We sell garden machines to home owners and want to add a robotic mower for family gardens.
We need a wire-free robotic lawn mower that finds its way with a 3D lidar, so that nobody has to bury a boundary wire.

1. Volume is 100,000 a year. It sells in the middle of the market, so cost matters, but not at the price of returns.
2. It mows a lawn of up to 800 m² once over within a 12-hour day, and recharges by itself.
3. The battery system is 18 V. One charge gives 1 hour of mowing at an average draw of 45 W.
4. It uses our charging dock, which supplies 3 A at up to 21 V. The dock's two sprung contacts stand 210 mm apart, 161 mm above the surface that the mower stands on, and meet its nose.
5. It climbs and crosses slopes of 40%, also on wet grass.
6. It cuts a strip at least 180 mm wide. The owner sets the cutting height without tools, at least from 25 to 50 mm, in steps of no more than 6 mm.
7. It is at most 720 mm long, 470 mm wide and 310 mm high, to pass through narrow side gardens and under benches.
8. It weighs at most 13 kg and can be carried in one hand.
9. It stays outdoors all season in sun and rain, and is hosed clean: IP56.
10. It meets IEC 60335-2-107. The blades stand still within 2 s of a press on the stop control or of the mower being lifted. A steady push of 35 N against its front must stop it.
11. The owner changes worn blades with one hand tool.

The designer's answer:

**What the lawn and the slope ask**

On a 40% slope (21.8°), 11.7 kg pulls back with 11.7 × 9.81 × 0.371 = 43 N. Rolling in grass adds about 11 N. Two wheels of 105 mm radius then need 54 × 0.105 / 2 = 2.8 N m each. If one wheel does all the work in a turn, it needs 5.7 N m.

For structure I take the whole weight on one drive wheel, doubled for bumps (230 N), plus the full 43 N sideways at the ground.

At 0.36 m/s and a 0.2 m cut, with a tenth lost to overlap and a fifth to turning, the mower covers about 190 m² an hour.

**Two driven wheels and two casters**

Four driven wheels would grip better. But each gear motor weighs 0.94 kg, so two more, less 0.2 kg of casters, bring 11.7 kg to 13.4 kg before their larger wheels are counted. That breaks the limit.

So two rear wheels drive and steer by their difference in speed, and two casters carry the nose. The casters touch the ground 356 mm ahead of the axle. I expect two thirds of the weight on the drive wheels, which puts the centre of mass about 119 mm ahead of the axle. Nose up on 40%, the mower would tip back only with that centre above 119 / 0.40 = 298 mm, higher than its roof.

**Three loose blades on one disc**

A fixed steel bar of 180 × 30 × 2 mm at 2,800 rpm stores about 10 J and gives it all to whatever it hits. A small blade of 2.6 g carries 0.75 J and swings away, so I use three on a smooth disc. They pivot at 73.5 mm radius and reach 26 mm further, which cuts 199 mm. Each blade pulls with 0.0026 × 0.082 × 293² = 18 N on its shouldered M4 screw. One 3 mm hex key changes it.

The motor drives the disc directly: 0.2 N m rated, 0.4 N m peak. Its shield's rim reaches 7 mm below the blades, and is slotted at front and back to let the grass in.

**Setting the height by moving only the cutter**

Raising the whole body means lifting 115 N. The cutter alone weighs about 8 N. So the blade motor sits in a cup that slides in a guide tower of the chassis, and two lugs on the cup ride on a helical acetal cam under a dial. The dial turns 140° for 40 mm, in nine positions 5 mm apart.

The ramp climbs at about 20°, steeper than the friction angle of acetal, so the cutter's weight would turn the dial back. Level seats in the ramp and a sprung ball stop that.

A sliding seal round an 80 mm cup would jam with grass, so a thin rubber bellows closes the gap. It moves 0.4 l of air, which a 32 mm membrane vent in the lid passes.

**One dry room**

Sealing motors, boards and battery one by one means a wet connector on every lead. I put them in one tub with one lid instead, over a 3 mm cord squeezed to 2.3 mm by 16 screws. Both are moulded in glass-filled polypropylene.

The tub's floor lies at 110 mm over the cutter and drops to 58 mm behind it, where gearboxes and battery need the depth. The battery has its own bay, open downward, behind a gasketed cover with six screws.

The computer makes 5 W. An aluminium heat sink takes this through the lid to fins in open air.

**Drive units**

Each is a bought 18 V gear motor with a 100:1 reducer, rated 4.5 N m and 8 N m peak. Straight climbing (2.8 N m) is within the rating; the one-wheel turn (5.7 N m) is peak duty only.

A die-cast mount closes the tub's side and holds two 12 × 28 × 8 bearings, so the gearbox carries no wheel load. Their centres are only 12 mm apart, because the boss has to hide inside the wheel. The outer one takes (230 × 27 + 43 × 105) / 12 = 890 N, against about 2.3 kN static. The 12 mm stainless axle sees 47 MPa of bending at its circlip groove. The sharp groove can raise that fivefold, about to yield, so fatigue has to be worked out. Two flats carry the torque into a sintered hub in the wheel; at 8 N m their edges see about 56 MPa.

**Where the lidar sees**

On the roof the lidar would lose much of the ground ahead behind the mower's own long back. In the nose only about 0.1 m of body lies ahead of it. There the body behind it rises by about 10° in its view, so I tilt it 18° forward, which lifts its middle plane clear to the rear. A cast aluminium bracket holds it and spreads its 5 W.

**Stop, lift and bump**

Magnets and Hall sensors do all three through closed walls, with no wet switches.

- The stop cap has a magnet in each half, each over its own sensor, so a press on either end works. The stop circuit shorts the motor windings whatever the controller says.
- Lifted, each caster drops 6 mm and takes its magnet away.
- The bumper skirt slides back 6 mm against two springs of 0.8 N/mm, preloaded by 10 mm. It starts to move at 16 N and ends at 26 N.

Disc, blades and rotor have an inertia of about 0.0006 kg m². Stopping them from 293 rad/s in 2 s takes 0.09 N m on average.

**Energy**

The dock's 21 V is the full charge of five lithium-ion cells in series. With a tenth kept in reserve, five cells of 2.5 Ah would last only 54 minutes at 45 W. So I take dearer cells of 3.0 Ah in the same size: 5 × 3.6 × 3.0 × 0.9 = 48.6 Wh, or 65 minutes. A diode in the charging path would take a little of the 21 V, so a transistor keeps the pack's current from flowing back to the contacts.

A cycle of mowing and charging takes about 2.4 hours and covers 205 m². So 800 m² takes about 9.5 hours.

**Processes at 100,000 a year**

Covers are moulded in ASA, which stands sunlight; the dark hatch and the side inserts are polycarbonate. Each large piece draws in one direction, with slides only for the tub's ports, the shell's side windows and its hand hole. Mounts, hub, bracket and heat sink are die-cast, and machined only where fits and threads need it. Blades and contacts are stamped.

**Leads, assembly and service**

The leads of the wheel motors and the battery run low in the tub. The blade motor's leads have a loop for the 40 mm travel. Leads from the lid are long enough to plug in with the lid held 120 mm up, and the shell carries none.

The tub takes casters, drives, boards, cam and cutter, in that order. The lid comes complete with keys, computer and dial. Lidar, contacts, shell, skirt, bellows, disc, wheels and battery follow. Blades and wheels come off without opening the sealed room. The battery comes out without lifting the lid, but its bay joins the room through a 14 mm hole for the leads, so the bay's gasket has to keep the room dry too.

**Check against the brief**

1. Volume: the processes suit it. Cost: not costed; parts, moulds and assembly have to be priced. Returns: not shown without an endurance test.
2. 800 m² in a day: 9.5 h by calculation; to be tested.
3. 18 V: met. 1 h at 45 W: met by calculation, with 65 minutes from a new pack and a tenth kept in reserve. How many charges pass before wear takes those 5 minutes is to be tested; if too few, the pack needs larger cells. In heavy grass the blade motor alone can give 59 W, which uses up the 48.6 Wh in less than 50 minutes.
4. Dock: position met with new tyres only. The contacts lie at 160.5 to 162.5 mm height and span the dock's 210 mm spacing. Their edge is only 2 mm high and begins 0.5 mm under the dock's 161 mm. Ahead of the casters, it rises past that once the drive tyres lose 2 mm. It must become taller, and a sure touch with worn or squashed tyres is to be tested.
5. 40% slope: torque met. Grip on wet grass, climbing and crossing, is to be tested, above all downhill, where the drive wheels lose load. Climbing takes 54 N from wheels that press with at least 71 N, a grip of up to 0.76. Rubber seldom finds that on wet grass, so the lugs must bite deeper or the wheels carry more. There is no friction brake, and shorted windings only slow a turning wheel, so at a stand gear drag alone must hold 2.2 N m per wheel; to be tested, with a brake added if it slips.
6. Cut: met, 199 mm wide, 20 to 60 mm high in 5 mm steps.
7. Size: met, about 640 × 420 × 280 mm.
8. Mass: met at 11.7 kg, to be weighed. A hand hole in the tail serves for carrying; its strength under a jerk is still to be calculated.
9. IP56: to be tested; there are many seals. Sun: ASA suits it; hatch and inserts need a UV-stabilised polycarbonate. The pack's heat in full sun has to be worked out, as charging stops above 45 °C.
10. Standard and 2 s stop: to be tested; missed with the tail lifted first, as by its hand hole, because only the casters sense a lift. Push: met on the skirt, 26 N; missed above 107 mm height, where the nose is fixed and only the lidar can warn of an obstacle. The shell, with fascia and apron hung on it, must float on springs, with Hall sensors that stop blades and wheels when it is lifted at either end or pushed from any side. Its spring forces, its play round tub, lidar, dial, keys and contacts, and its hold when the mower is carried by it have to be worked out; the stop cap rides on it, and must trip its sensors wherever the shell has moved.
11. Blades: met, with a 3 mm hex key. The screws hold by thread lock, so spare blades are sold with new screws that are coated with it.

Trade-offs and open points:

- The centred disc leaves a strip of about 110 mm uncut along walls.
- The bumper senses nothing when reversing, and little from straight sideways. This stays open until the shell floats.
- A full-speed impact carries 0.8 J and the bumper springs absorb 0.12 J, so the posts take a knock. Whether they survive it must be calculated before release.
- At the lowest cut the shield clears the ground by only 13 mm.

**Blades that miss a lifted tail**

The model that follows still has the fixed shell. This holds up release, because people can be cut.

design.py (build123d, millimetres) builds the pieces and their assembly, and ends with product, the parts list, where each made piece names the folder of its shop programs. Its other words: bodies: what moves as one, the first standing still; joins: how the copies of a body hold; joints: a tree, each at 0 in the pose drawn; holds_by: the pair that keeps a setting, or hand, or load; lifted: off the floor for this move; stops: copies that meet at the end of a range; couples: gears, screws, belts and cables; followers: pushed along until they touch; rolls: how it runs on the floor; springs: their two ends; cables: drawn only; order: each copy with the way it comes from, and how far; show: about six seconds of the product at work; along: threaded on before the wire is fixed; slings: cloth or cord fast to two bodies; yearly: how many are made in a year; spec: the ratings, loads, sizes and flows of such a product; turn: leaves its place by turning; drives: what moves each axis; tools: tool points with their payload; unit: two parts of one bought reducer or screw. Part 1 of 3:

FILE: design.py
"""Wire-free robotic lawn mower with a 3D lidar. The nose points to -y, the left side to +x; y = 0 lies on the drive axle."""

from functools import cache
from math import cos, radians, sin, tan

from build123d import *


WALL, THIN, HEAVY = 3, 2.5, 3.5
DRAFT, FINE_DRAFT = 1.5, 0.6
BOSS, PILOT, CLEAR = 8, 3.3, 4.6  # for thread-forming screws of 4.2
SMALL_BOSS, SMALL_PILOT, SMALL_CLEAR = 6.5, 2.3, 3.2  # for thread-forming screws of 2.9
STOOL = 15.5  # hollow tower that takes a screw's head
BOARD = 1.6
SIDES = (1, -1)  # left, right

# Drive wheels
AXLE_Z, WHEEL_X, WHEEL_W = 105, 175, 48
RIM_R, TREAD_R, LUGS = 82, 89, 12
COVER_R, SPOKES, SPOKE_W, COVER_SCREW_R = 76.5, 5, 21, 46
WEB_Z, HUB_Z, HUB_AF = (7, 11), (2.5, 19), 17  # from the wheel's middle plane
FINGER_W, FINGER_SLIT = 6, 1.6  # of the hub cap
WHEEL_TURN = 9

# Upper shell: half sections from the crown to the sill, nose first
HULL = [
    [(0, -470, 165), (60, -470, 164), (110, -470, 159), (136, -470, 151), (144, -470, 136), (150, -470, 121), (153, -470, 108), (156, -470, 92)],
    [(0, -425, 196), (60, -425, 195), (116, -425, 187), (147, -425, 175), (156, -425, 152), (161, -425, 130), (164, -425, 110), (166, -425, 92)],
    [(0, -365, 218), (63, -365, 217), (119, -365, 209), (154, -365, 197), (162, -365, 170), (168, -365, 141), (172, -365, 115), (174, -365, 92)],
    [(0, -290, 238), (65, -290, 237), (121, -290, 228), (157, -290, 218), (165, -290, 188), (171, -290, 152), (176, -290, 119), (178, -290, 92)],
    [(0, -215, 250), (64, -215, 249), (123, -215, 241), (160, -215, 234), (167, -215, 200), (174, -215, 159), (180, -215, 123), (183, -215, 92)],
    [(0, -150, 258), (64, -150, 257), (123, -148, 251), (161, -145, 245), (167, -155, 207), (175, -168, 165), (182, -173, 125), (185, -174, 92)],
    [(0, -105, 261), (64, -105, 260), (123, -105, 256), (161, -106, 249), (168, -123, 210), (176, -140, 166), (183, -148, 127), (187, -150, 92)],
    [(0, -70, 263), (62, -70, 262), (121, -70, 258), (167, -78, 248), (201, -90, 218), (203, -122, 175), (204, -133, 129), (206, -132, 92)],
    [(0, -30, 264), (61, -30, 263), (119, -30, 259), (167, -37, 248), (213, -48, 225), (216, -83, 179), (217, -105, 132), (219, -107, 92)],
    [(0, 20, 264), (59, 20, 263), (116, 20, 259), (164, 20, 248), (214, 15, 225), (221, 0, 182), (224, -15, 134), (226, -20, 92)],
    [(0, 75, 261), (56, 75, 260), (110, 75, 257), (153, 75, 247), (189, 75, 215), (205, 70, 178), (215, 65, 135), (220, 65, 92)],
    [(0, 125, 257), (52, 125, 255), (100, 125, 251), (135, 125, 242), (157, 125, 210), (176, 125, 173), (197, 125, 134), (209, 125, 92)],
    [(0, 175, 247), (46, 175, 246), (88, 175, 242), (114, 175, 231), (131, 175, 201), (149, 175, 167), (174, 175, 131), (194, 175, 92)],
]
NOSE = [(0, -461), (60, -459), (110, -448), (138, -430), (156, -404), (172, -374), (209, -303)]  # plan of the lip
TAIL = [(0, 158), (60, 157), (115, 154), (152, 146), (178, 125), (202, 103), (240, 66)]  # plan at the sill
TAIL_RISE = [(85, 0), (125, 1.5), (165, 3), (205, 5), (232, 7), (252, 18), (272, 42)]  # height, set-back
LIP_Z, SILL_Z, ARCH_R, ARCH_Z = 166, 109, 121, 101
CHEEK = [(-412, LIP_Z), (-357, SILL_Z)]  # the shell's edge from the lip down to the sill
OPENING = [(0, -315), (48, -314), (86, -307), (109, -269), (121, -215), (122, -150), (120, -65), (113, 25), (108, 68), (92, 83), (50, 85), (0, 86)]
RIM_BEVEL_W, RIM_BEVEL_DEEP = 10, 3  # round the rear of the opening
SHELL_MOUNTS = [(150, -300, 190), (150, -175, 220), (88, 130, 228)]
HANDLE_W, HANDLE_Z = 110, (196, 228)  # hand hole in the tail

# Hatch and top panel: y, height of the crown, half width between the facets
CROWN = [(-330, 226.5, 82), (-270, 241.5, 82), (-210, 252, 82), (-150, 261, 82), (-90, 268, 81), (-30, 270, 80), (25, 265, 78), (70, 252, 75), (115, 231, 73)]
SEAM_Y, PANEL_END, PANEL_FOOT = -145, 102, 224
PANEL_EARS = [(134, -98), (127, 30)]
BAND_W, BAND_RIBS = 26, 28
SCOOP_W, SCOOP_L, SCOOP_SLOPE, HATCH_LIFT = 134, 15, 22, 80
CATCHES = [(0, -297, 220), (-82, -162, 240.5)]  # seats of the hatch's magnets
HATCH_SENSOR = (-54, -165, 231.3)
MAGNET_D, MAGNET_H, MAGNET_SEAT = 10, 3, 10.15  # all are set north upward
STOP_Y, STOP_W, STOP_L, STOP_R, STOP_TOP = -42, 88, 50, 13, 280
STOP_FLOOR, STOP_STEM_X, STOP_MAGNET_X, STOP_TRAVEL = 248, 33, 17, 6
GUTTER_X = 25  # two ribs on the panel lead the rain to its sensor
RAIN_X, RAIN_Y, RAIN_Z, RAIN_W, RAIN_L = 5, 93.5, 236.5, 44, 22

# Side inserts lie on a cone about the axle: x at radius r
HAUNCH_R, HAUNCH_X, HAUNCH_SLOPE = 139, 196, 1.05
HONEYCOMB = 5.5
LEDGE_W, LEDGE_DEEP = 2.4, 1.8  # of their seats in the shell

# Control deck under the hatch
DECK_LINE = [(-335, 209), (-178, 230.5), (-148, 230.5)]
DECK_PLAN = [(30, -316.5, 300), (92, -311, 42), (122, -232, 230), (124, DECK_LINE[-1][0], 0)]  # x, y, corner radius
DECK_FOOT, DECK_EARS = 206, [(120, -280), (134, -207)]
DRAIN, DRAIN_W, DRAIN_L = (20, -312), 20, 7
KEYS_X, KEY_Y, KEY_W, KEY_L = (-33, -11, 11, 33), -165, 17, 9
KEY_PLATE = (60, 52, 18)  # half widths at its front and its back, length
KEY_BOARD_Z, KEY_BOARD_W, KEY_BOARD_L, KEY_PLUG_X, SOUNDER_X = 213, 136, 35, 63, 53.5
KEY_SCREWS = [(x, KEY_Y + side * 13.5) for x in (-40, 0, 40) for side in SIDES]
CONSOLE_W, CONSOLE_L, CONSOLE_Z = KEY_BOARD_W + 12, KEY_BOARD_L + 12, 225  # the lid's housing for the key board
KEYMAT_W, KEYMAT_L, KEYMAT_TOP = 93, 19, CONSOLE_Z - HEAVY - 0.1
DIAL_D, DIAL_WELL_D, DIAL_WELL_Z, DIAL_Z = 58, 84, 213.5, 220.5

# Lidar
LIDAR_Y, LIDAR_Z, LIDAR_TILT, DOME_R = -364, 216, 18, 27
LIDAR_DEPTH, LIDAR_HOLES = 34, 25
BRACKET_X, BRACKET_Z = 46, 168

# Fascia, contacts, bumper skirt and rear apron: half plans
FASCIA_TOP = [(0, -458), (60, -456), (109, -445), (136, -428), (153, -402), (166, -375), (177, -345)]
FASCIA_FOOT = [(0, -427), (60, -427), (114, -417), (142, -400), (158, -381), (165, -363), (168, -345)]
CONTACT_Z, CONTACT_T = 160.5, 2
CONTACT_SCREWS = [(92, -409), (110, -406)]
SKIRT_EDGE = [(0, -471), (72, -470), (139, -459), (179, -412), (192, -340), (198, -236), (204, -150), (207, -100)]
SKIRT_TOP = [(0, -429), (60, -429), (117, -420), (160, -391), (177, -340), (183, -236), (189, -150), (207, -100)]
SKIRT_Z = (61, 70, 107)
SKIRT_INSIDE = [(108, -402), (144, -374), (160, -325), (172, -140), (172, -100)]
SKIRT_GUIDES, SKIRT_PLAY = [(106, -298), (106, -150)], (0.6, 2.6)  # side play of the front and the rear guides
TONGUE_GUIDE = (0, -386)  # holds the skirt's nose up, and its springs on their seats; it has the rear guides' play
GUIDE_RIB = 15  # a rib passes each guide's slot and washer on either side
BUMP, BUMP_SPRING_X, BUMP_SPRING_Y, BUMP_MAGNET = 6, 54, (-386, -356), (24, -368, 114)
APRON_EDGE = [(0, 169), (60, 168), (112, 163), (150, 147), (172, 126), (184, 112)]
APRON_Z = (55, 108)
FASCIA_MOUNTS, APRON_MOUNTS, MOUNT_Z = [(30, -410), (134, -359)], [(26, 116), (122, 104)], 133

# Sealed chassis
TUB_W, TUB_FRONT, TUB_BACK, TUB_R, TUB_STEP = 244, -398, 104, 30, -126
TUB_L, TUB_Y = TUB_BACK - TUB_FRONT, (TUB_BACK + TUB_FRONT) / 2
RIM_Z, RIM_W, SEAL_D, SEAL_GAP = 150, 17, 3, 2.3
FLOOR_Z, KEEL_Z = 110, 58
RIM_SCREWS = [(72, -410), (126, -392), (134, -322), (134, -235), (134, -140), (134, -58), (134, 58), (68, 116)]
LID_Z, LID_NOSE_Z, LID_TOP, LID_STEP, TURRET_Z = RIM_Z + SEAL_GAP, 165, 202, -306, 232
DOWELS, DOWEL_D = [(133.5, -278), (133.5, 20)], 5
EAR_W, EAR_R, BRACE_L, BRACE_T = 44, 12, 36, 2.6  # ear and rib of each stool that carries the shell
VENT, VENT_D = (-55, -44), 32
GROMMETS, GROMMET_D = [(x, y, LID_NOSE_Z) for x, y in ((0, -335), (72, -378), (-72, -378))], 14
BAY_W, BAY_L, BAY_Y, BAY_TOP, BAY_GAP = 112, 78, -66, 90, 2
BAY_SCREWS = [(x * BAY_W / 2, BAY_Y + y * (BAY_L / 2 + 12)) for x in (-1, 0, 1) for y in SIDES]
CELL_D, CELL_L, CELL_PITCH, CELLS, CELL_Z = 18.4, 65, 20, 5, 70
MAIN_W, MAIN_L, MAIN_Y, MAIN_Z = 190, 130, -15, 134
MAIN_SCREWS = [(x * 88, MAIN_Y + y * 58) for x in SIDES for y in SIDES] + [(0, MAIN_Y + 58), (-10, MAIN_Y - 58)]  # the last stands beside the battery plug
COMPUTER_Y, COMPUTER_Z, COMPUTER_HOLES = 30, 186, (58, 49)
CHIP_W, CHIP_T, PAD_T, PAD_GAP = 18, 2, 2, 1.5  # the processor, and its thermal pad as cut and as squeezed
SINK_W, SINK_L, SINK_Z, SINK_FOOT_D, FIN_H, FIN_PITCH, FINS = 116, 66, 204, 26, 20, 12, 10
HALL_W, HALL_L, HALL_SHIFT, HALL_SCREW, HALL_PLUG = 40, 22, 5, 15, 11
GUARD_X, GUARD_R = (138.6, 178), 117
PLUGS = {  # on the main board
    "battery": (0, -54), "thermistor": (-18, -56), "charge": (-36, -55), "keys": (-62, -56), "blade": (52, -54), "blade encoder": (31, -58), "computer": (0, 42), "rain": (87, 16),
    "left wheel": (52, 54), "left encoder": (22, 56), "left lift": (87, -38), "left bump": (87, -20), "left stop": (87, -2),
    "right wheel": (-52, 54), "right encoder": (-22, 56), "right lift": (-87, -38), "right bump": (-87, -20), "right stop": (-87, -2),
}

# Drive units: x of the gearbox's face, the two bearings and the lip seal
GEAR_X, GEAR_D, GEAR_L, GEAR_PCD, GEAR_RATIO = 132, 52, 62, 45, 100
MOTOR_D, MOTOR_L = 42, 50
BEARING_X, SEAL_X, AXLE_D, AXLE_FLATS = (144, 156), 166, 12, 9
PORT_D, PORT_SCREW = 58, 29

# Cutter and its height mechanism
CUTTER_Y, CUT_Z, CUT_RANGE, DIAL_SWING = -240, 40, 20, 70
BLADE_L, BLADE_W, BLADE_T, BLADE_HOLE, BLADE_PIVOT_R, BLADES = 35, 18, 0.6, 9, 73.5, 3
DISC_R, HUB_SCREW_R, SHIELD_R, SHIELD_FOOT, COMB_PITCH, COMB_REACH = 86, 16, 107, -7, 10, 60
CUP_D, CUP_Z, CUP_TOP, LUG_D, MOTOR_SCREW_R = 80, 26, 128, 8, 24  # heights over the blades
GUIDE_Z, CAM_Z, CAM_R, DRIVER_Z, COLLAR_Z = (100, 191.9), 126, (44, 47.5), 192, 209
DETENT_R, DETENTS, LIMIT_R, LIMIT_D, SPINDLE_D, SPINDLE_FLATS = 53, 9, 30, 5.4, 16, (6.3, 6.9)
BELLOWS_R, BELLOWS_SCREW_R, BELLOWS_T = (48, 65), 80, 0.8
BEAD_R, BEAD, BEAD_GROOVE = (34, 71.5), 1.3, (4, 0.8)  # a sealing bead under each of its lips: where, how high, and the groove that squeezes it

# Casters
CASTER_X, CASTER_Y, CASTER_R, CASTER_W, TRAIL = 100, -374, 38, 32, 18
STEM_D, STEM_Z, CASTER_TOWER, CASTER_DROP, BUSH_SEAT_R = 7.86, (81, 134), (96, 122), 6, 4.98
LIFT_HALL_Z, BUMP_HALL_Z, STOP_HALL_Z = 137, 121, 227


def both(places):
    """Places on the left side, then their mirror images."""
    return [(side * x, *rest) for side in SIDES for x, *rest in places]


def polar(r, angle, y=0):
    return r * cos(radians(angle)), y + r * sin(radians(angle))


def lean(height, draft=DRAFT):
    return abs(height) * tan(radians(draft))


def post(at, d, tip, root, draft=FINE_DRAFT):
    """An upright round of diameter d at the height tip, which widens by its draft toward the height root."""
    plane = Plane((at[0], at[1], tip), x_dir=(1, 0, 0), z_dir=(0, 0, root - tip))
    return Solid.make_cone(d / 2, d / 2 + lean(root - tip, draft), abs(root - tip), plane) if draft else Solid.make_cylinder(d / 2, abs(root - tip), plane)


def hole(at, d, start, end):
    return post(at, d, start, end, 0)


def rod(at, way, d, length):
    return Solid.make_cylinder(d / 2, length, Plane(at, z_dir=way))


def pad(at, w, l, r, root, tip, draft=DRAFT):
    """An upright rounded block, w by l at the height root, which narrows by its draft toward the height tip."""
    plane = Plane((at[0], at[1], root), x_dir=(1, 0, 0), z_dir=(0, 0, tip - root))
    face = Face.make_rect(w, l, plane)
    face = face.fillet_2d(r, face.vertices()) if r else face
    return Solid.extrude_taper(face, (0, 0, tip - root), draft) if draft else Solid.extrude(face, (0, 0, tip - root))


def room(x, y, z):
    """The box between two values of each of x, y and z."""
    return Solid.make_box(abs(x[1] - x[0]), abs(y[1] - y[0]), abs(z[1] - z[0]), Plane((min(x), min(y), min(z))))


def turned(profile):
    """A profile of (radius, z) revolved about z."""
    return Solid.revolve(Face(Wire.make_polygon([(r, 0, z) for r, z in profile])), 360, Axis.Z)


def blend(points, steps=2):
    """Points on the smooth curve that the given ones steer, from the first to the last."""
    p = [Vector(point) for point in points]
    p = [p[0] * 2 - p[1], *p, p[-1] * 2 - p[-2]]
    weights = [((1 - t) ** 3, 3 * t**3 - 6 * t**2 + 4, -3 * t**3 + 3 * t**2 + 3 * t + 1, t**3) for t in (k / steps for k in range(steps))]
    return [sum((q * (w / 6) for q, w in zip(p[i : i + 4], ws)), Vector()) for i in range(len(p) - 3) for ws in weights] + [p[-2]]


def whole(half):
    return [(-x, *rest) for x, *rest in half[:0:-1]] + list(half)


def curve(points):
    return Edge.make_spline(points, parameters=list(range(len(points))))


def skin(rows, back, depth=0.0, ruled=False):
    """A solid lofted through symmetric sections and closed toward back. With depth, its surface lies so far inside."""
    grid, back = [blend(whole(row)) for row in rows], Vector(back)
    grid = grid if ruled else list(zip(*map(blend, zip(*grid))))
    along, wires = Vector(0, 1, 0) if back.Z else Vector(0, 0, 1), []
    for i, row in enumerate(grid):
        before, after = grid[max(i - 1, 0)], grid[min(i + 1, len(grid) - 1)]
        normals = [(row[min(j + 1, len(row) - 1)] - row[max(j - 1, 0)]).cross(after[j] - before[j]).normalized() for j in range(len(row))]
        normals = [n - along * n.dot(along) for n in normals]
        inward = depth if normals[len(row) // 2].dot(back) > 0 else -depth
        points = [p + n * (inward / n.dot(n)) for p, n in zip(row, normals)]
        wires.append(Wire([curve(points), *Wire.make_polygon([points[-1], points[-1] + back, points[0] + back, points[0]], close=False).edges()]))
    return Solid.make_loft(wires, ruled)


def level(plan, z, shift=0.0, narrow=0.0):
    return [(x * (1 - narrow / plan[-1][0]), y + shift, z) for x, y in plan]


def outline(half, z, grow=0.0):
    """The closed symmetric curve that a half plan steers, grown outward."""
    ring = [(x, y, z) for x, y in half + [(-x, y) for x, y in half[-2:0:-1]]]
    points = blend(ring[-1:] + ring + ring[:2])[2:-3]
    points = [p + (points[(i + 1) % len(points)] - points[i - 1]).normalized().cross(Vector(0, 0, grow)) for i, p in enumerate(points)]
    return Wire([Edge.make_spline(points, periodic=True)])


def shaft(half, low, high):
    """An upright prism on a half plan; low and high are (z, grow)."""
    return Solid.make_loft([outline(half, *low), outline(half, *high)], True)


@cache
def top(depth=0.0):
    return skin(HULL, (0, 0, -10 - depth), depth)


@cache
def hull(depth=0.0):
    """The shell's outer form, or what lies so deep under it."""
    nose = skin([level(NOSE, 60, -2, -1.4), level(NOSE, 290, 4, 1.6)], (0, 600, 0), depth, True)
    tail = skin([level(TAIL, 60)] + [level(TAIL, z, -back) for z, back in TAIL_RISE[1:]], (0, -600, 0), depth)
    return (top(depth) & nose) & tail


@cache
def crown(depth=0.0):
    """The form that the hatch and the top panel share."""
    rows = [[(0, y, z), (40, y, z - 0.5), (x - 7, y, z - 2.5), (x, y, z - 3.5), (x + 7, y, z - 5), (115, y, z - 12), (145, y, z - 20)] for y, z, x in CROWN]
    return skin(rows, (0, 0, -30 - depth), depth)


@cache
def under_rim(rise=0.0):
    """All that lies under the shell's lower edge: lip, cheeks, sills and wheel arches."""
    sill, r = SILL_Z + rise, ARCH_R + rise
    reach = (r**2 - (sill + 6 - ARCH_Z) ** 2) ** 0.5
    with BuildSketch(Plane.YZ) as side:
        with BuildLine():
            FilletPolyline((-560, LIP_Z + rise), *[(y + rise / 2, z + rise) for y, z in CHEEK], (-reach - 0.5, sill), radius=14)
            Line((-reach - 0.5, sill), (-reach, sill + 6))
            ThreePointArc((-reach, sill + 6), (0, ARCH_Z + r), (reach, sill + 6))
            Polyline((reach, sill + 6), (reach + 0.5, sill), (260, sill), (260, 20), (-560, 20), (-560, LIP_Z + rise))
        make_face()
    return Solid.extrude(side.sketch.face().moved(Location((-300, 0, 0))), (600, 0, 0))


def height(body, at):
    """The height of a body's upper surface over a place."""
    return max(point.Z for point, _ in body.find_intersection_points(Axis((at[0], at[1], 0), (0, 0, 1))))


def hang_bosses(body, wall, places, d=BOSS, pilot=PILOT):
    """Screw bosses from the underside of a curved cover down to (x, y, z), cored up to the cover."""
    roofs = [height(body(wall), place) for place in places]
    add([post(place, d, place[2], roof + 6) & body(wall / 2) for place, roof in zip(places, roofs)])
    add([post(place, pilot - 0.3, roof - 1.5, place[2] - 1, 0.5) for place, roof in zip(places, roofs)], mode=Mode.SUBTRACT)


def stool_hollows(places, foot):
    return [post(place, STOOL - 2 * THIN, place[2] - WALL, foot - 1, 1) for place in places]


def add_stools(places, foot):
    """Hollow towers from the underside foot up to (x, y, z), for screws that are driven from below."""
    add([post(place, STOOL, place[2], foot, 1) for place in places])
    add(stool_hollows(places, foot), mode=Mode.SUBTRACT)
    add([hole(place, CLEAR, place[2] - 4, place[2] + 1) for place in places], mode=Mode.SUBTRACT)


LIDAR = Location((0, LIDAR_Y, LIDAR_Z), (LIDAR_TILT, 0, 0))


# ---------------------------------------------------------------- Covers


@cache
def insert_outline(grow=0.0, field=False):
    """A side insert seen along the axle, or the honeycomb field inside its frame."""
    front, rear = ([(-146, 130), (-129, 186), (-106, 237)], [(-82, 222), (-116, 181), (-138, 130)]) if field else ([(-150, 126), (-132, 187), (-105, 247)], [(-70, 221), (-111, 181), (-135, 126)])
    with BuildSketch(Plane.YZ) as sketch:
        with BuildLine():
            ThreePointArc(*front)
            Line(front[-1], rear[0])
            ThreePointArc(*rear)
            Line(rear[-1], front[0])
        make_face()
        fillet(sketch.vertices().sort_by(Axis.Y)[2:], 4 if field else 7)
        fillet(sketch.vertices().filter_by(lambda v: v.Y < front[0][1] + 0.1), 2.5 if field else 4)
        if grow:
            offset(amount=grow)
    return sketch.sketch.face()


def insert_prism(grow=0.0):
    """An insert's outline drawn inward with draft."""
    face = insert_outline(grow + 0.7).moved(Location((250, 0, 0)))
    return Solid.extrude_taper(face if face.normal_at().X < 0 else -face, (-102, 0, 0), FINE_DRAFT)


@cache
def insert_window(side):
    """A side insert's window with the ledge round it."""
    return (insert_prism(0.15) - hull(LEDGE_DEEP)) + insert_prism(-LEDGE_W) if side > 0 else insert_window(1).mirror(Plane.YZ)


def hand_hole():
    low, high = HANDLE_Z
    return Location((0, 0, (low + high) / 2), (-90, 0, 0)) * pad((0, 0), HANDLE_W + 2, high - low + 2, 13, 200, 138, 1)


def rim_bevel(depth=0.0):
    """What the bevel takes from the rim of the top opening, or the same so much deeper. It fades out toward the hatch."""
    edge, sections = outline(OPENING, 0), []
    for k in range(-14, 15):
        where = 0.5 + k * 0.0205
        p, out = edge @ where, (edge % where).cross(Vector(0, 0, 1))
        deep = RIM_BEVEL_DEEP * min(1, (14 - abs(k)) / 6)
        lip, near, far = p - out * 3.5, p - out * 2, p + out * (RIM_BEVEL_W + 2)
        low, high = (height(top(), (v.X, v.Y)) + rise - depth for v, rise in ((near, 0.2 - 1.25 * deep), (far, 0.2 + 0.15 * deep)))
        sections.append(Wire.make_polygon([(near.X, near.Y, low), (far.X, far.Y, high), (far.X, far.Y, high + 6), (lip.X, lip.Y, high + 6)]))
    return Solid.make_loft(sections)


@cache
def plain_shell():
    """The upper shell before its two side windows and its hand hole are opened."""
    with BuildPart() as shell:
        add(hull())
        add(hull(HEAVY), mode=Mode.SUBTRACT)
        add(under_rim(), mode=Mode.SUBTRACT)
        # The top opening is hemmed and bevelled behind the hatch
        hem = shaft(OPENING, (235, 2.2), (275, 3.2)) & room((-140, 140), (SEAM_Y + 14, 100), (230, 280))
        add([(hem & top(WALL / 2)) - top(8), rim_bevel(HEAVY - 0.6) & top(WALL / 2)])
        add([shaft(OPENING, (200, 0.9), (280, -0.3)), rim_bevel()], mode=Mode.SUBTRACT)
        # Carrying handle: the fingers lie under a ribbed bar between the two rear screw bosses
        (reach, bar, _), grip = SHELL_MOUNTS[-1], HANDLE_Z[1] + 0.5
        ribs = [pad((x, bar + 12), 2.4, 24, 0, 262, grip, FINE_DRAFT) for x in range(-45, 46, 10)]
        add(pad((0, bar), 2 * reach - 6, 2.8, 0, 262, grip, FINE_DRAFT).fuse(*ribs) & hull(WALL / 2))
        # Countersunk collar round the lidar
        add((LIDAR * turned([(0, -6), (32.5, -6), (38, 2), (0, 2)])) & top(WALL / 2))
        add(LIDAR * turned([(0, -9), (DOME_R + 3.2, -9), (DOME_R + 3.2, -5.4), (36, 7), (0, 7)]), mode=Mode.SUBTRACT)
        # A rib holds each charging contact down
        add([pad((side * 105, -432), 1.8, 14, 0, 182, CONTACT_Z + CONTACT_T + 0.2, FINE_DRAFT) & top(WALL / 2) for side in SIDES])
        ears = [(x, y, PANEL_FOOT + WALL) for x, y in PANEL_EARS] + [(x, y, DECK_FOOT + WALL) for x, y in DECK_EARS]
        hang_bosses(top, HEAVY, both(SHELL_MOUNTS + ears))
    return shell.part


@cache
def make_shell():
    with BuildPart() as shell:
        add(plain_shell())
        add([insert_window(side) for side in SIDES] + [hand_hole() - hull(HEAVY + 0.3)], mode=Mode.SUBTRACT)
    return shell.part


def haunch_x(r, rise):
    return HAUNCH_X + rise + (HAUNCH_R - r) * HAUNCH_SLOPE


def haunch(rise):
    """All that lies inboard of the cone that a side insert follows."""
    near, far = haunch_x(120, rise), haunch_x(200, rise)
    cone = turned([(0, 100), (200, 100), (200, far), (120, near), (0, near)])
    return Location((0, 0, AXLE_Z), (0, 90, 0)) * cone


def insert_field():
    """The sunk field of a side insert, with a bevelled edge."""
    edge, sections = insert_outline(field=True).outer_wire(), []
    places = [(edge @ (k / 90), Vector(1, 0, 0).cross(edge % (k / 90))) for k in range(90)]
    for grow, rise in ((0, None), (0, 1), (1, 3), (1, None)):
        points = [p + out * grow for p, out in places]
        points = [(haunch_x(abs(Vector(p.Y, p.Z - AXLE_Z)), rise) if rise else 130 + 100 * grow, p.Y, p.Z) for p in points]
        sections.append(Wire([Edge.make_spline(points, periodic=True, parameters=list(range(91)))]))
    return Solid.make_loft(sections, True) - haunch(1.2)


def along_axle(face):
    return Solid.extrude(face.moved(Location((130, 0, 0))), (100, 0, 0))


@cache
def make_left_insert():
    x, y = PANEL_EARS[0]
    cells = []
    for row in range(7):
        for step in range(26):
            r, angle = 141 + row * HONEYCOMB * 0.65, 122 + (step + row % 2 / 2) * 2.05
            corners = [polar(r + 1.9 * cos(radians(a)), angle + 0.93 * sin(radians(a))) for a in range(0, 360, 60)]
            if all(insert_outline(field=True).is_inside((0, u, AXLE_Z + v)) for u, v in corners):
                cells.append(along_axle(Face(Wire.make_polygon([(0, u, AXLE_Z + v) for u, v in corners]))))
    with BuildPart() as insert:
        add((insert_prism() & haunch(2.6)) - hull(LEDGE_DEEP - 0.1))
        add(insert_field(), mode=Mode.SUBTRACT)
        add(Compound(cells).cut(haunch(0.6)), mode=Mode.SUBTRACT)
        # A lug reaches in to the top panel's front screw
        add((Location((x + 58, y, PANEL_FOOT - THIN / 2), (0, 90, 0)) * pad((0, 0), 3.6, 13, 0, 0, -63, FINE_DRAFT)) & haunch(0))
        add(hole((x, y), CLEAR, 215, 230), mode=Mode.SUBTRACT)
    return insert.part


@cache
def make_right_insert():
    with BuildPart() as insert:
        add(make_left_insert())
        mirror(about=Plane.YZ, mode=Mode.REPLACE)
    return insert.part


PANEL_PLAN = OPENING[:8] + [(108, 68), (100, PANEL_END - 1), (50, PANEL_END), (0, PANEL_END)]


@cache
def panel_form(depth=0.0):
    """The top panel's outer form, or what lies so deep inside it."""
    return shaft(PANEL_PLAN, (PANEL_FOOT - depth, -0.1 - depth), (280, -1.1 - depth)) & crown(depth)


def scoop_floor(depth=0.0):
    """The crown, tipped forward about the finger scoop's rear edge."""
    edge = (0, SEAM_Y + 1 + SCOOP_L)
    return crown(depth).rotate(Axis((*edge, height(crown(), edge)), (1, 0, 0)), SCOOP_SLOPE)


def finger_scoop(depth=0.0):
    return pad((0, SEAM_Y), SCOOP_W + 2 * depth, 2 * SCOOP_L + 8, 0, 270, 248, 3.5) - scoop_floor(depth)


STOP, STOP_STEMS, STOP_MAGNETS = (0, STOP_Y), both([(STOP_STEM_X, STOP_Y)]), both([(STOP_MAGNET_X, STOP_Y)])
STOP_MAGNET_Z = TURRET_Z + STOP_TRAVEL + 0.5


def stop_well(grow, root, tip):
    return pad(STOP, STOP_W + grow, STOP_L + grow, STOP_R + grow / 2, root, tip, 1)


def rain_notch():
    return pad((0, RAIN_Y + 9.5), RAIN_W + 2, 30, 2, 246, PANEL_FOOT - 1, 3.2)


@cache
def make_top_panel():
    with BuildPart() as panel:
        add(panel_form())
        add(panel_form(THIN), mode=Mode.SUBTRACT)
        with BuildSketch(Plane.YZ):
            Polygon((SEAM_Y + 1, 280), (SEAM_Y + 1, 244), (SEAM_Y + 14, 241), (SEAM_Y + 16.5, 210), (-330, 210), (-330, 280), align=None)
        extrude(amount=140, both=True, mode=Mode.SUBTRACT)
        # Two ribs run under the shell's bridge to the notch for the rain sensor
        with BuildSketch(Plane.YZ, mode=Mode.PRIVATE) as rib_side:
            Polygon((48, 257.4), (82, 254.6), (84, 250), (97, 249), (98, 230), (48, 230), align=None)
        ribs = extrude(rib_side.sketch, amount=40, both=True, mode=Mode.PRIVATE) - crown(THIN / 2)
        add([pad((side * GUTTER_X, 73), 4, 60, 0, 235, 260, 2) & ribs for side in SIDES])
        add(rain_notch(), mode=Mode.SUBTRACT)
        # Finger scoop behind the hatch
        add((pad((0, SEAM_Y + 1), SCOOP_W + 2 * THIN, 2 * SCOOP_L + 8, 0, 270, 248, 3.5) & room((-80, 80), (SEAM_Y + 1, 0), (240, 280)) & crown(THIN / 2)) - scoop_floor(THIN))
        add(finger_scoop(), mode=Mode.SUBTRACT)
        # Bezel and well of the stop cap
        add(pad(STOP, STOP_W + 10, STOP_L + 10, STOP_R + 5, 265, 270.5, 8).cut(crown(THIN / 2)))
        add(stop_well(8.6, 270, STOP_FLOOR) & crown(THIN / 4))
        add(stop_well(3.4, 272, STOP_FLOOR + THIN), mode=Mode.SUBTRACT)
        add([post(at, 13, STOP_FLOOR - 6, STOP_FLOOR + 1) for at in STOP_STEMS])
        add([hole(at, 8.4, STOP_FLOOR - 7, STOP_FLOOR + 4) for at in STOP_STEMS] + [hole(at, 16.5, STOP_FLOOR - 1, STOP_FLOOR + 4) for at in STOP_MAGNETS], mode=Mode.SUBTRACT)
        # Ears
        for x, y in both(PANEL_EARS):
            add(pad((x - 5 * x / abs(x), y), 22, 13, 3, PANEL_FOOT, PANEL_FOOT + WALL) - panel_form(THIN / 2))
            add(hole((x, y), CLEAR, PANEL_FOOT - 1, PANEL_FOOT + 4), mode=Mode.SUBTRACT)
    return panel.part


@cache
def make_hatch():
    plan = shaft(OPENING, (210, -0.4), (275, -1.1)) & room((-140, 140), (-340, SEAM_Y), (200, 280))
    magnets = [*CATCHES, HATCH_SENSOR]
    with BuildPart() as hatch:
        add(plan - crown(THIN))
        # Tubes for the magnets of the two catches and the sensor
        add([post(at, 13.5, at[2], at[2] + 28) for at in magnets])
        add(crown(), mode=Mode.INTERSECT)
        add([hole(at, MAGNET_SEAT, at[2] - 1, at[2] + MAGNET_H) + post(at, 9, height(crown(THIN), at) - 1.2, at[2]) for at in magnets], mode=Mode.SUBTRACT)
        # Fin
        with BuildSketch(Plane((0, -190, 253.4), z_dir=(0, -0.165, 1), x_dir=(1, 0, 0))):
            Polygon((-1, 28), (-4, -3), (-2.5, -16), (2.5, -16), (4, -3), (1, 28), align=None)
        with BuildSketch(Plane((0, -190, 259), z_dir=(0, -0.04, 1), x_dir=(1, 0, 0))):
            Polygon((-0.4, 25), (-1.3, -2), (-0.8, -10), (0.8, -10), (1.3, -2), (0.4, 25), align=None)
        loft(ruled=True)
        # Fine grooves across the front band
        edge, grooves = outline(OPENING, 0, -2.5), []
        for p in (edge.position_at((k + 0.5) * 5.5 / edge.length) for k in range(BAND_RIBS)):
            q = p + (Vector(0, -120, 0) - p).normalized() * (BAND_W - 2) * min(1, (-p.Y - 215) / 70)
            heights = [height(crown(), (v.X, v.Y)) - 0.5 for v in (p, q)]
            for side in SIDES:
                start, end = (Vector(side * v.X, v.Y, z) for v, z in zip((p, q), heights))
                plane = Plane(start, x_dir=end - start, z_dir=(end - start).cross(Vector(0, 0, 1)).cross(end - start))
                grooves.append(Solid.make_box((end - start).length, 1.3, 2, plane.shift_origin(start - plane.y_dir * 0.65)))
        add(grooves, mode=Mode.SUBTRACT)
    return hatch.part


@cache
def make_stop_cap():
    foot = STOP_FLOOR + THIN + STOP_TRAVEL
    with BuildPart() as cap:
        add(pad(STOP, STOP_W + 0.6, STOP_L + 0.6, STOP_R, foot, STOP_TOP, 1))
        fillet(cap.edges().group_by(Axis.Z)[-1], 3.5)
        add(pad(STOP, STOP_W - 4, STOP_L - 4, STOP_R - 2.3, foot, STOP_TOP - THIN, 1), mode=Mode.SUBTRACT)
        add(pad(STOP, STOP_W - 15, STOP_L - 15, STOP_R - 6, STOP_TOP, STOP_TOP - 0.4, 45), mode=Mode.SUBTRACT)
        # Two guide stems, and two tubes with a magnet each, so that a press on either end trips a sensor
        add([post(at, 7.4, STOP_FLOOR - 6, STOP_TOP - 1, 0.5) for at in STOP_STEMS] + [post(at, 13, STOP_MAGNET_Z, STOP_TOP - 1) for at in STOP_MAGNETS])
        add([post(at, PILOT - 0.4, STOP_TOP - THIN - 1, STOP_FLOOR - 7, 0.5) for at in STOP_STEMS], mode=Mode.SUBTRACT)
        add([hole(at, MAGNET_SEAT, TURRET_Z, STOP_MAGNET_Z + MAGNET_H) + post(at, 8.5, STOP_TOP - THIN, STOP_MAGNET_Z) for at in STOP_MAGNETS], mode=Mode.SUBTRACT)
    return cap.part


@cache
def fascia_form(depth=0.0):
    return skin([level(FASCIA_FOOT, SILL_Z - 0.5), level(FASCIA_TOP, LIP_Z + 1)], (0, 20 + depth, 0), depth, True)


def over_fascia():
    """All that lies over the fascia's upper edge: the shell's lip, the slot in the middle and a notch for each contact."""
    notches = [pad((side * 107.25, -435), 52.6, 70, 0, 180, CONTACT_Z - 0.2, 3) for side in SIDES] + [pad((0, -455), 101.2, 30, 0, 180, LIP_Z - 4, 3)]
    return room((-200, 200), (-480, -300), (SILL_Z + THIN + 1, 180)).cut(under_rim(-0.5)).fuse(*notches)


@cache
def make_fascia():
    foot = SILL_Z
    with BuildPart() as fascia:
        add(fascia_form() & room((-200, 200), (-480, -349), (foot, 180)))
        add(fascia_form(THIN) & room((-200, 200), (-480, -300), (foot + THIN, 180)), mode=Mode.SUBTRACT)
        add([pad((side * 75, -453), 15, 12, 3, LIP_Z, CONTACT_Z - 1.5, 12) - fascia_form(THIN / 2) for side in SIDES])  # guards of the contacts
        add(over_fascia(), mode=Mode.SUBTRACT)
        add(pad((0, TUB_Y), TUB_W, TUB_L, TUB_R, foot - 1, foot + 4, 0), mode=Mode.SUBTRACT)
        add_stools(both([(x, y, MOUNT_Z) for x, y in FASCIA_MOUNTS]), foot)
    return fascia.part


CONTACT_PLAN = [(84, -457, 1.5), (112, -453, 30), (131, -445, 7), (131, -424, 8), (118, -400, 4), (84, -403, 4)]  # x, y, corner radius


@cache
def make_contact():
    with BuildPart() as contact:
        with BuildSketch() as plan:
            Polygon(*[(x, y) for x, y, _ in CONTACT_PLAN], align=None)
            for x, y, r in CONTACT_PLAN:
                fillet(plan.vertices().sort_by_distance((x, y))[0], r)
            with Locations(*CONTACT_SCREWS):
                Circle(SMALL_CLEAR / 2, mode=Mode.SUBTRACT)
        extrude(amount=CONTACT_T)
    return contact.part


SKIRT_POSTS = both(SKIRT_GUIDES) + [TONGUE_GUIDE]


@cache
def skirt_form(depth=0.0):
    low, edge, high = SKIRT_Z
    return skin([level(SKIRT_EDGE, low - depth, -0.6, -0.6), level(SKIRT_EDGE, edge - depth / 2), level(SKIRT_TOP, high + 1)], (0, 30 + depth, 0), depth, True)


def scoop(depth=0.0):
    """The hollow in the front of the skirt, or the same so much deeper."""
    with BuildPart() as hollow:
        for rise, grow in ((-depth, depth / 2), (12, 14 + depth)):
            with BuildSketch(Plane((0, -461, 75.5), x_dir=(1, 0, 0), z_dir=(0, -0.6, 0.8)).offset(rise)) as plan:
                Polygon((-52 - grow, -grow / 3), (52 + grow, -grow / 3), (80 + grow, 60), (-80 - grow, 60), align=None)
                fillet(plan.vertices().group_by(Axis.Y)[0], 14)
        loft(ruled=True)
    return hollow.part


def magnet_tube_hollows():
    return [post(at, 9.5, at[2] - MAGNET_H - 2, SKIRT_Z[2] - 5, 2) for at in both([BUMP_MAGNET])]


@cache
def make_skirt():
    low, _, high = SKIRT_Z
    under = high - THIN
    with BuildPart() as skirt:
        add(skirt_form() & pad((0, -324), 440, 401, 0, low, high, 1))
        add(scoop(), mode=Mode.SUBTRACT)
        add((skirt_form(THIN) & room((-220, 220), (-480, -100), (low - 2, under))) - scoop(THIN), mode=Mode.SUBTRACT)
        for side in SIDES:
            with BuildSketch(Plane.YZ.offset(side * 26)):
                Polygon((-454, 80), (-427, 100), (-428, 105), align=None)
            extrude(amount=1.2, both=True)
        # Its top is a flange with four guide arms and a guided tongue for the springs and magnets
        with BuildSketch(Plane.XY.offset(under - 1)):
            Polygon(*SKIRT_INSIDE, *[(-x, y) for x, y in SKIRT_INSIDE[::-1]], align=None)
            with Locations(*[(x + 30 * x / abs(x), y - BUMP / 2) for x, y in both(SKIRT_GUIDES)]):
                RectangleRounded(100, 2 * GUIDE_RIB + 4, 5, mode=Mode.SUBTRACT)
            with Locations((0, -380)):
                RectangleRounded(136, 56, 4, mode=Mode.SUBTRACT)
        extrude(amount=5, mode=Mode.SUBTRACT)
        for x, y in both(SKIRT_GUIDES):
            add([pad((x + 40 * x / abs(x), y - BUMP / 2 + side * GUIDE_RIB), 112, 2, 0, under + 1, under - 9, 1) & skirt_form(THIN / 2) for side in SIDES])
        add([(pad((side * GUIDE_RIB, -398), 2, 88, 0, under + 1, under - 9, 1) & skirt_form(THIN / 2)) - scoop(THIN / 2) for side in SIDES])
        for (x, y), play in zip(SKIRT_POSTS, SKIRT_PLAY * 2 + SKIRT_PLAY[1:]):
            with BuildSketch(Plane((x, y - BUMP / 2, under - 1))):
                RectangleRounded(BOSS + 2 * play, BUMP + BOSS + 0.4, BOSS / 2)
            extrude(amount=5, mode=Mode.SUBTRACT)
        for side in SIDES:
            with BuildSketch(Plane((side * BUMP_SPRING_X, BUMP_SPRING_Y[0], under - 1))):
                Rectangle(10, 40, align=(Align.CENTER, Align.MIN))
                Rectangle(5, 21, align=(Align.CENTER, Align.MIN), mode=Mode.SUBTRACT)
            extrude(amount=5, mode=Mode.SUBTRACT)
        add([hole(at, 11, under - 1, high + 1) for at in both(SHELL_MOUNTS[:1])], mode=Mode.SUBTRACT)  # way to a screw of the shell
        # Two tubes lift the magnets into pockets of the tub, close under their sensors
        add([post(at, 13.5, at[2], under + 1, 2) for at in both([BUMP_MAGNET])])
        add([hole(at, MAGNET_SEAT, at[2] - MAGNET_H, at[2] + 1) for at in both([BUMP_MAGNET])] + magnet_tube_hollows(), mode=Mode.SUBTRACT)
    return skirt.part


@cache
def apron_form(depth=0.0):
    low, high = APRON_Z
    return skin([level(APRON_EDGE, low - depth), level(APRON_EDGE, high, -4, 2)], (0, -20 - depth, 0), depth, True)


@cache
def make_apron():
    low, high = APRON_Z
    with BuildPart() as apron:
        add(apron_form())
        add(apron_form(THIN) & room((-200, 200), (60, 180), (low - 5, high - THIN)), mode=Mode.SUBTRACT)
        add([pad((side * 172, 84), 60, 60, 0, high + 1, low - 5, 1) for side in SIDES], mode=Mode.SUBTRACT)
        add(pad((0, TUB_Y), TUB_W, TUB_L, TUB_R, low - 1, high + 1, 0), mode=Mode.SUBTRACT)
        add_stools(both([(x, y, MOUNT_Z) for x, y in APRON_MOUNTS]), high - THIN)
        add([hole(at, 11, high - 4, high + 1) for at in both(SHELL_MOUNTS[2:])], mode=Mode.SUBTRACT)  # way to a screw of the shell
    return apron.part


# ---------------------------------------------------------------- Wheels, about their own z, which points outward


@cache
def make_tread():
    half = WHEEL_W / 2
    with BuildPart() as tread:
        add(turned([(RIM_R + 0.4, -half), (TREAD_R - 1.2, -half), (TREAD_R, -half + 2), (TREAD_R + 0.5, 0), (TREAD_R, half - 2), (TREAD_R - 1.5, half), (COVER_R + 1, half), (COVER_R + 1, half - 3), (RIM_R, half - 3)]))
        # Two staggered rows of paddles
        for side in SIDES:
            for z, tip, root, nose in ((0, AXLE_Z, 5.5, 2.2), (side * (half - 1.5), AXLE_Z - 3, 4.8, 1.6)):
                with BuildSketch(Plane.XY.offset(z)):
                    Polygon((TREAD_R - 2, -root), (tip - 0.1, -nose), (tip - 0.1, nose), (TREAD_R - 2, root), align=None)
            lug = loft(ruled=True, mode=Mode.PRIVATE)
            add([lug.rotate(Axis.Z, (k + (1.5 - side / 2) / 2 - 0.3) * 360 / LUGS) for k in range(LUGS)])
    return tread.part


def spokes(r, turn=0.0):
    return [polar(r, turn + k * 360 / SPOKES) for k in range(SPOKES)]


HUB_FLOOR = 3


def hub_socket(low, high):
    return hole((0, 0), AXLE_D + 0.1, low, high) & room((-AXLE_FLATS / 2 - 0.05, AXLE_FLATS / 2 + 0.05), (-AXLE_D, AXLE_D), (low, high))


@cache
def make_wheel_hub():
    """A sintered hexagon in the wheel core. Its socket takes the axle's flats, and the wheel screw clamps its floor on the axle's end"""
    low, high = HUB_Z
    with BuildPart() as hub:
        with BuildSketch(Plane.XY.offset(low)) as section:
            RegularPolygon(HUB_AF / 2, 6, major_radius=False)
            fillet(section.vertices(), 1)
            Circle(3.2, mode=Mode.SUBTRACT)
        extrude(amount=high - low)
        add(hub_socket(low, high - HUB_FLOOR), mode=Mode.SUBTRACT)
    return hub.part


@cache
def make_wheel_core():
    half, (back, face) = WHEEL_W / 2, WEB_Z
    hub_in, hub_out = HUB_Z[0] - 1.5, HUB_Z[1] + 1.5
    with BuildPart() as core:
        add(turned([(7, hub_in), (12.8, hub_in), (13, back), (20.4, back), (20.7, -9), (23, -9), (23.3, back), (56.4, back), (56.8, 2 - half), (59.2, 2 - half), (59.6, back), (RIM_R - 4.2, back),
                    (RIM_R - 3.6, -half), (RIM_R + 0.4, -half), (RIM_R, half - 3), (RIM_R - 4, half - 3), (RIM_R - 4.2, face), (13, face), (12.8, hub_out), (7, hub_out)]))
        add(make_wheel_hub(), mode=Mode.SUBTRACT)
        rib = pad((51, 0), 58, 3.2, 0, back + 1, 3 - half, FINE_DRAFT)
        add([rib.rotate(Axis.Z, (k + 0.5) * 180 / SPOKES) for k in range(2 * SPOKES)])
        add([hole(at, SMALL_CLEAR, 0, half) + hole(at, 6.2, back - 1, back + 1) for at in spokes(COVER_SCREW_R)], mode=Mode.SUBTRACT)
    return core.part

@cache
def cover_form(depth=0.0):
    """The wheel cover's face with its five sunk fields, or what lies so deep under it."""
    foot, rim = WEB_Z[1], WHEEL_W / 2
    with BuildPart() as form:
        add(turned([(0, foot - depth), (COVER_R - depth, foot - depth), (COVER_R - 0.4 - depth, rim + 0.5 - depth), (COVER_R - 5, rim + 0.5 - depth), (0, rim + 3.5 - depth)]))
        for k in range(SPOKES):
            with BuildSketch(Plane.XY.offset(rim + 4).rotated((0, 0, (k + 0.5) * 360 / SPOKES))) as field:
                apex = (SPOKE_W / 2 - 2 - depth) / sin(radians(180 / SPOKES))
                Polygon((apex, 0), Vector(apex, 0) + Vector(polar(90, -180 / SPOKES)), Vector(apex, 0) + Vector(polar(90, 180 / SPOKES)), align=None)
                Circle(COVER_R - 5.5 + depth, mode=Mode.INTERSECT)
                fillet(field.vertices(), 6.5 + depth)
            extrude(amount=-11 - depth, taper=22, mode=Mode.SUBTRACT)
    return form.part


@cache
def make_wheel_cover():
    foot, rim = WEB_Z[1], WHEEL_W / 2
    with BuildPart() as cover:
        add(cover_form())
        add(cover_form(2), mode=Mode.SUBTRACT)
        # Six fine grooves along each spoke
        grooves = [room((26, COVER_R - 2), (y - 0.5, y + 0.5), (rim - 1, rim + 5)).rotate(Axis.Z, k * 360 / SPOKES) for k in range(SPOKES) for y in (-7, -4.2, -1.4, 1.4, 4.2, 7)]
        add(Compound(grooves).cut(turned([(0, foot), (COVER_R, foot), (COVER_R, rim), (COVER_R - 5, rim), (0, rim + 3)])), mode=Mode.SUBTRACT)
        add(turned([(0, rim + 1), (18.5, rim + 1), (17.5, rim + 4), (0, rim + 4)]))
        add(hole((0, 0), 24, rim - 3, rim + 5), mode=Mode.SUBTRACT)
        add([post(at, SMALL_BOSS, foot, rim + 0.5) for at in spokes(COVER_SCREW_R)])
        add([hole(at, SMALL_PILOT, foot - 1, rim - 1) for at in spokes(COVER_SCREW_R)], mode=Mode.SUBTRACT)
    return cover.part


@cache
def make_hub_cap():
    seat, slit_y = WHEEL_W / 2 + 4, (FINGER_W + FINGER_SLIT) / 2
    crest, tip = seat - 3.8, seat - 6.5
    with BuildPart() as cap:
        add(turned([(0, seat + 2.4), (13.5, seat + 2), (15, seat + 1), (15, seat + 0.1), (11.9, seat), (11.9, crest), (11.7, tip), (10.9, tip), (10.8, seat), (0, seat + 0.4)]))
        # Two fingers, slit free of the spigot, snap behind the cover's centre; their barbs slope both ways, so that the cap can be prised off
        barb = turned([(11.5, seat - 3.1), (11.9, seat - 3.1), (12.5, crest + 0.2), (12.5, crest), (11.7, tip), (11.5, tip)])
        add(barb & room((-15, 15), (-slit_y, slit_y), (tip, seat)))
        add([pad((0, side * slit_y), 30, FINGER_SLIT, 0, tip, seat, DRAFT) for side in SIDES], mode=Mode.SUBTRACT)
    return cap.part


@cache
def make_lidar():
    with BuildPart() as lidar:
        with BuildSketch(Plane.XZ):
            with BuildLine():
                Polyline((DOME_R, -2), (DOME_R, -14), (0, -14), (0, 21.5), (10, 21.5))
                RadiusArc((10, 21.5), (DOME_R, -2), 25)
            make_face()
        revolve(axis=Axis.Z)
        # Its cast base and flange
        add(hole((0, 0), 2 * DOME_R + 3, -12, -LIDAR_DEPTH))
        add(pad((0, 0), 60, 60, 5, -LIDAR_DEPTH, 4 - LIDAR_DEPTH, 0))
        add([hole((x * LIDAR_HOLES, y * LIDAR_HOLES), 3.4, -40, -20) for x in SIDES for y in SIDES], mode=Mode.SUBTRACT)
    return lidar.part


# ---------------------------------------------------------------- Chassis

CUTTER, MIDDLE, BAY, RAIN, SINK = (0, CUTTER_Y), (0, TUB_Y), (0, BAY_Y), (0, RAIN_Y), (0, COMPUTER_Y)
CASTERS = both([(CASTER_X, CASTER_Y)])
BELLOWS_SCREWS = [polar(BELLOWS_SCREW_R, 22.5 + 45 * k, CUTTER_Y) for k in range(8)]
PORT_SCREWS = [(u * PORT_SCREW, v * PORT_SCREW) for u in SIDES for v in SIDES]
COMPUTER_SCREWS = [(u * COMPUTER_HOLES[0] / 2, COMPUTER_Y + v * COMPUTER_HOLES[1] / 2) for u in SIDES for v in SIDES]
BRACKET_SCREWS = both([(BRACKET_X, LIDAR_Y - 8), (BRACKET_X, LIDAR_Y + 28)])
SINK_SCREWS = [(u * 2 * FIN_PITCH, COMPUTER_Y + v * 14) for u in SIDES for v in SIDES]
RAIN_PINS = both([(RAIN_X, RAIN_Y)])
LIFT_HALLS = [Location((x, y, LIFT_HALL_Z), (0, 0, 45 * x / abs(x))) for x, y in CASTERS]
BUMP_HALLS = [Location((x, y - 4, BUMP_HALL_Z)) for x, y, _ in both([BUMP_MAGNET])]  # ahead of the magnets, where their field falls fastest
STOP_HALLS = [Location((x, y, STOP_HALL_Z), (0, 180, -90 * x / abs(x))) for x, y in STOP_MAGNETS]
LUG_Z = CUT_Z + CUP_TOP - THIN  # axis of the cup's two lugs


def hall_screws(boards):
    return [board * Location((side * HALL_SCREW, 0, BOARD)) for board in boards for side in SIDES]


def rim(grow, root, tip, draft=0.0):
    """The tub's plan, grown outward."""
    return pad(MIDDLE, TUB_W + 2 * grow, TUB_L + 2 * grow, TUB_R + grow, root, tip, draft)


def tub_form(depth=0.0):
    return rim(-depth, RIM_Z - 1 + depth, KEEL_Z + depth, DRAFT) - pad((0, TUB_STEP - 200), 400, 400 + 2 * depth, 0, KEEL_Z - 10, FLOOR_Z + depth)


def bay_form(depth=0.0):
    return pad(BAY, BAY_W + 2 * depth, BAY_L + 2 * depth, 4 + depth, KEEL_Z - 1 + depth / 2, BAY_TOP + depth, 1)


def guide_bore():
    return post(CUTTER, CUP_D - 0.5, GUIDE_Z[0] - 1, GUIDE_Z[1] + 1, 0.5)


def bump_pockets(depth=0.0):
    """Rooms under the floor in which the bumper's magnets move."""
    return [pad((x, y + BUMP / 2), 20 + 2 * depth, 18 + BUMP + 2 * depth, 5 + depth, FLOOR_Z - 1 + depth, z + 1 + depth) for x, y, z in both([BUMP_MAGNET])]


def tub_hollows():
    """What is cored from below: the boards' towers, the magnets' pockets and the blind screw holes."""
    towers = [post(at, 5.5, MAIN_Z - 14, KEEL_Z - 1, 0.8) for at in MAIN_SCREWS] + [post(tuple(p.position), 2.8, LIFT_HALL_Z - 12.5, FLOOR_Z - 1, 1) for p in hall_screws(LIFT_HALLS)]
    return towers + bump_pockets() + [hole(at, PILOT, KEEL_Z - 1, KEEL_Z + 12) for at in BAY_SCREWS] + [hole(at, PILOT, FLOOR_Z - 8, FLOOR_Z + 12) for at in BELLOWS_SCREWS + SKIRT_POSTS]


def port_bore(side):
    return rod((side * 112, 0, AXLE_Z), (side, 0, 0), PORT_D, 30)


@cache
def make_tub():
    floor, keel, flange = FLOOR_Z + HEAVY, KEEL_Z + HEAVY, RIM_Z - HEAVY
    mounts = both(RIM_SCREWS + FASCIA_MOUNTS + APRON_MOUNTS)
    with BuildPart() as tub:
        add([tub_form(), rim(RIM_W, RIM_Z, flange, DRAFT)])
        add(tub_form(HEAVY), mode=Mode.SUBTRACT)
        # Two ribs hold the cord seal; the lid seats on them and on the screw bosses
        for grow in (-1, 4.5):
            add(rim(grow + 1.5, RIM_Z, LID_Z) - rim(grow, RIM_Z, LID_Z))
        add([post(at, BOSS, MOUNT_Z, flange + 1) for at in mounts] + [hole(at, BOSS, RIM_Z, LID_Z) for at in both(RIM_SCREWS)])
        add([hole(at, PILOT, MOUNT_Z - 1, LID_Z + 1) for at in mounts], mode=Mode.SUBTRACT)
        # Two pointed dowels guide the lid down before the cam's posts meet their driver
        add([turned([(0, RIM_Z), (DOWEL_D / 2, RIM_Z), (DOWEL_D / 2 - 0.1, RIM_Z + 10), (1, RIM_Z + 14), (0, RIM_Z + 14)]).translate((x, y, 0)) for x, y in DOWELS])
        # Towers of the main board, and the battery bay, open downward, with ribs that place the pack
        add([bay_form(HEAVY)] + [post(at, 10.4, MAIN_Z, keel - 1, 0.8) for at in MAIN_SCREWS])
        add([bay_form(), hole((0, BAY_Y + 24), 14, BAY_TOP - 1, BAY_TOP + 5)], mode=Mode.SUBTRACT)
        add([pad((x * BAY_W / 2, BAY_Y + y * 28.4), 5, 2, 0, BAY_TOP + 1, KEEL_Z + 6, 0.5) for x in SIDES for y in SIDES])
        add([post(at, BOSS, KEEL_Z + 14.5, keel - 1) for at in BAY_SCREWS])
        # Guide tower of the motor cup, slotted for its lugs and its leads; its top carries the cam driver, its ribs the cam
        add([post(CUTTER, 86, GUIDE_Z[1], floor - 1, 0.5), post(CUTTER, 86, GUIDE_Z[0], floor - 1, 1)])
        add([pad((48, 0), 12, 2.4, 0, floor - 1, CAM_Z).rotate(Axis.Z, a).translate((0, CUTTER_Y, 0)) for a in range(0, 360, 60)])
        add(guide_bore(), mode=Mode.SUBTRACT)
        low = LUG_Z - CUT_RANGE - LUG_D / 2 - 0.1
        add(pad(CUTTER, 96, LUG_D + 1.3, 0, GUIDE_Z[1] + 1, low, 0.5), mode=Mode.SUBTRACT)
        add(pad((0, CUTTER_Y + 42), 10.5, 10, 0, GUIDE_Z[1] + 1, floor + 1, 0.5), mode=Mode.SUBTRACT)
        # Caster towers on four gussets, with a seat for a bush at each end
        low, high = CASTER_TOWER
        add([post(at, 16, end, FLOOR_Z + 1.5, 1) for at in CASTERS for end in CASTER_TOWER])
        gusset = Solid.make_loft([Face.make_rect(w, t, Plane.XY.offset(z)).outer_wire() for w, t, z in ((18, 2.3, low + 1), (40, 2.8, FLOOR_Z + 1))], True)
        add([gusset.rotate(Axis.Z, a).translate((x, y, 0)) for x, y in CASTERS for a in (0, 90)])
        seat = [(0, 0), (5.4, 0), (BUSH_SEAT_R, 0.6), (BUSH_SEAT_R, 9.5), (4.3, 9.5)]
        bore = turned([(r, low + z) for r, z in seat] + [(r, high - z) for r, z in seat[::-1]])
        add([bore.translate((x, y, 0)) for x, y in CASTERS], mode=Mode.SUBTRACT)
        # Posts of the Hall boards
        halls = [(p.position.X, p.position.Y, p.position.Z - BOARD) for p in hall_screws(LIFT_HALLS + BUMP_HALLS)]
        add([post(at, SMALL_BOSS, at[2], floor - 1) for at in halls] + bump_pockets(THIN))
        add([hole(at, SMALL_PILOT, max(floor - 1, at[2] - 10), at[2] + 1) for at in halls] + [hole(at, SMALL_PILOT, MAIN_Z - 11, MAIN_Z + 1) for at in MAIN_SCREWS], mode=Mode.SUBTRACT)
        # On the floor: the bellows ring's bosses; under it: the bumper's guide posts and its spring seats
        add([post(at, BOSS, FLOOR_Z + 14.5, floor - 1) for at in BELLOWS_SCREWS + SKIRT_POSTS])
        add([hole(at, BOSS, SKIRT_Z[2] - THIN - 0.1, FLOOR_Z + 1) for at in SKIRT_POSTS] + [ring(14, 18, SKIRT_Z[2] + 0.3, FLOOR_Z + 1).translate((x, y, 0)) for x, y in SKIRT_POSTS])
        add([pad((side * BUMP_SPRING_X, BUMP_SPRING_Y[1] + 1.9), 9, 4, 0, FLOOR_Z + 1, FLOOR_Z - 10, 1) for side in SIDES])
        add(tub_hollows(), mode=Mode.SUBTRACT)
        # Floor ribs
        add([pad((0, y), TUB_W - 7, 2, 0, floor - 1, floor + 6) for y in (CUTTER_Y - 100, CUTTER_Y + 104)] + [pad((0, y), TUB_W - 9, 2, 0, keel - 1, keel + 9) for y in (0, 72)])
        # Ports of the two drive units, with a recess for the O-ring
        for side in SIDES:
            place = Location((side * GEAR_X, 0, AXLE_Z), (0, side * 90, 0))
            add([place * post((0, 0), PORT_D + 8, 0, -13, 1)] + [place * post(at, BOSS, 0, -13, 1) for at in PORT_SCREWS])
            add([port_bore(side), place * hole((0, 0), PORT_D + 5, -1.5, 1)] + [place * hole(at, PILOT, -11, 1) for at in PORT_SCREWS], mode=Mode.SUBTRACT)
    return tub.part


def lid_form(depth=0.0):
    body = rim(-depth, LID_Z - depth, LID_TOP - depth, 4) - pad((0, LID_STEP - 200), 400, 400 + 2 * depth, 0, LID_TOP + 1, LID_NOSE_Z - depth, 3)
    turret = pad(STOP, 60 - 2 * depth, 58 - 2 * depth, 9 - depth, LID_TOP - 4, TURRET_Z - depth, 3)
    console = pad((0, KEY_Y), CONSOLE_W - 2 * depth, CONSOLE_L - 2 * depth, 7 - depth, LID_TOP - 4, CONSOLE_Z - depth, 3)
    rain_tower = pad(RAIN, RAIN_W - 2 * depth, RAIN_L - 2 * depth, 6.5 - depth, LID_Z - depth, RAIN_Z - depth, 1)
    return body.fuse(turret, console, rain_tower)


def mudguard(side, depth=0.0):
    """The arch that the lid throws over a drive wheel, or what lies so deep under it."""
    inner, outer = GUARD_X[0] + depth, GUARD_X[1] + 2 * depth
    return rod((side * 130, 0, AXLE_Z), (side, 0, 0), 2 * (GUARD_R - depth), 70) & pad((side * (inner + outer) / 2, 0), outer - inner, 260, 0, LID_Z - depth, 230, 1)
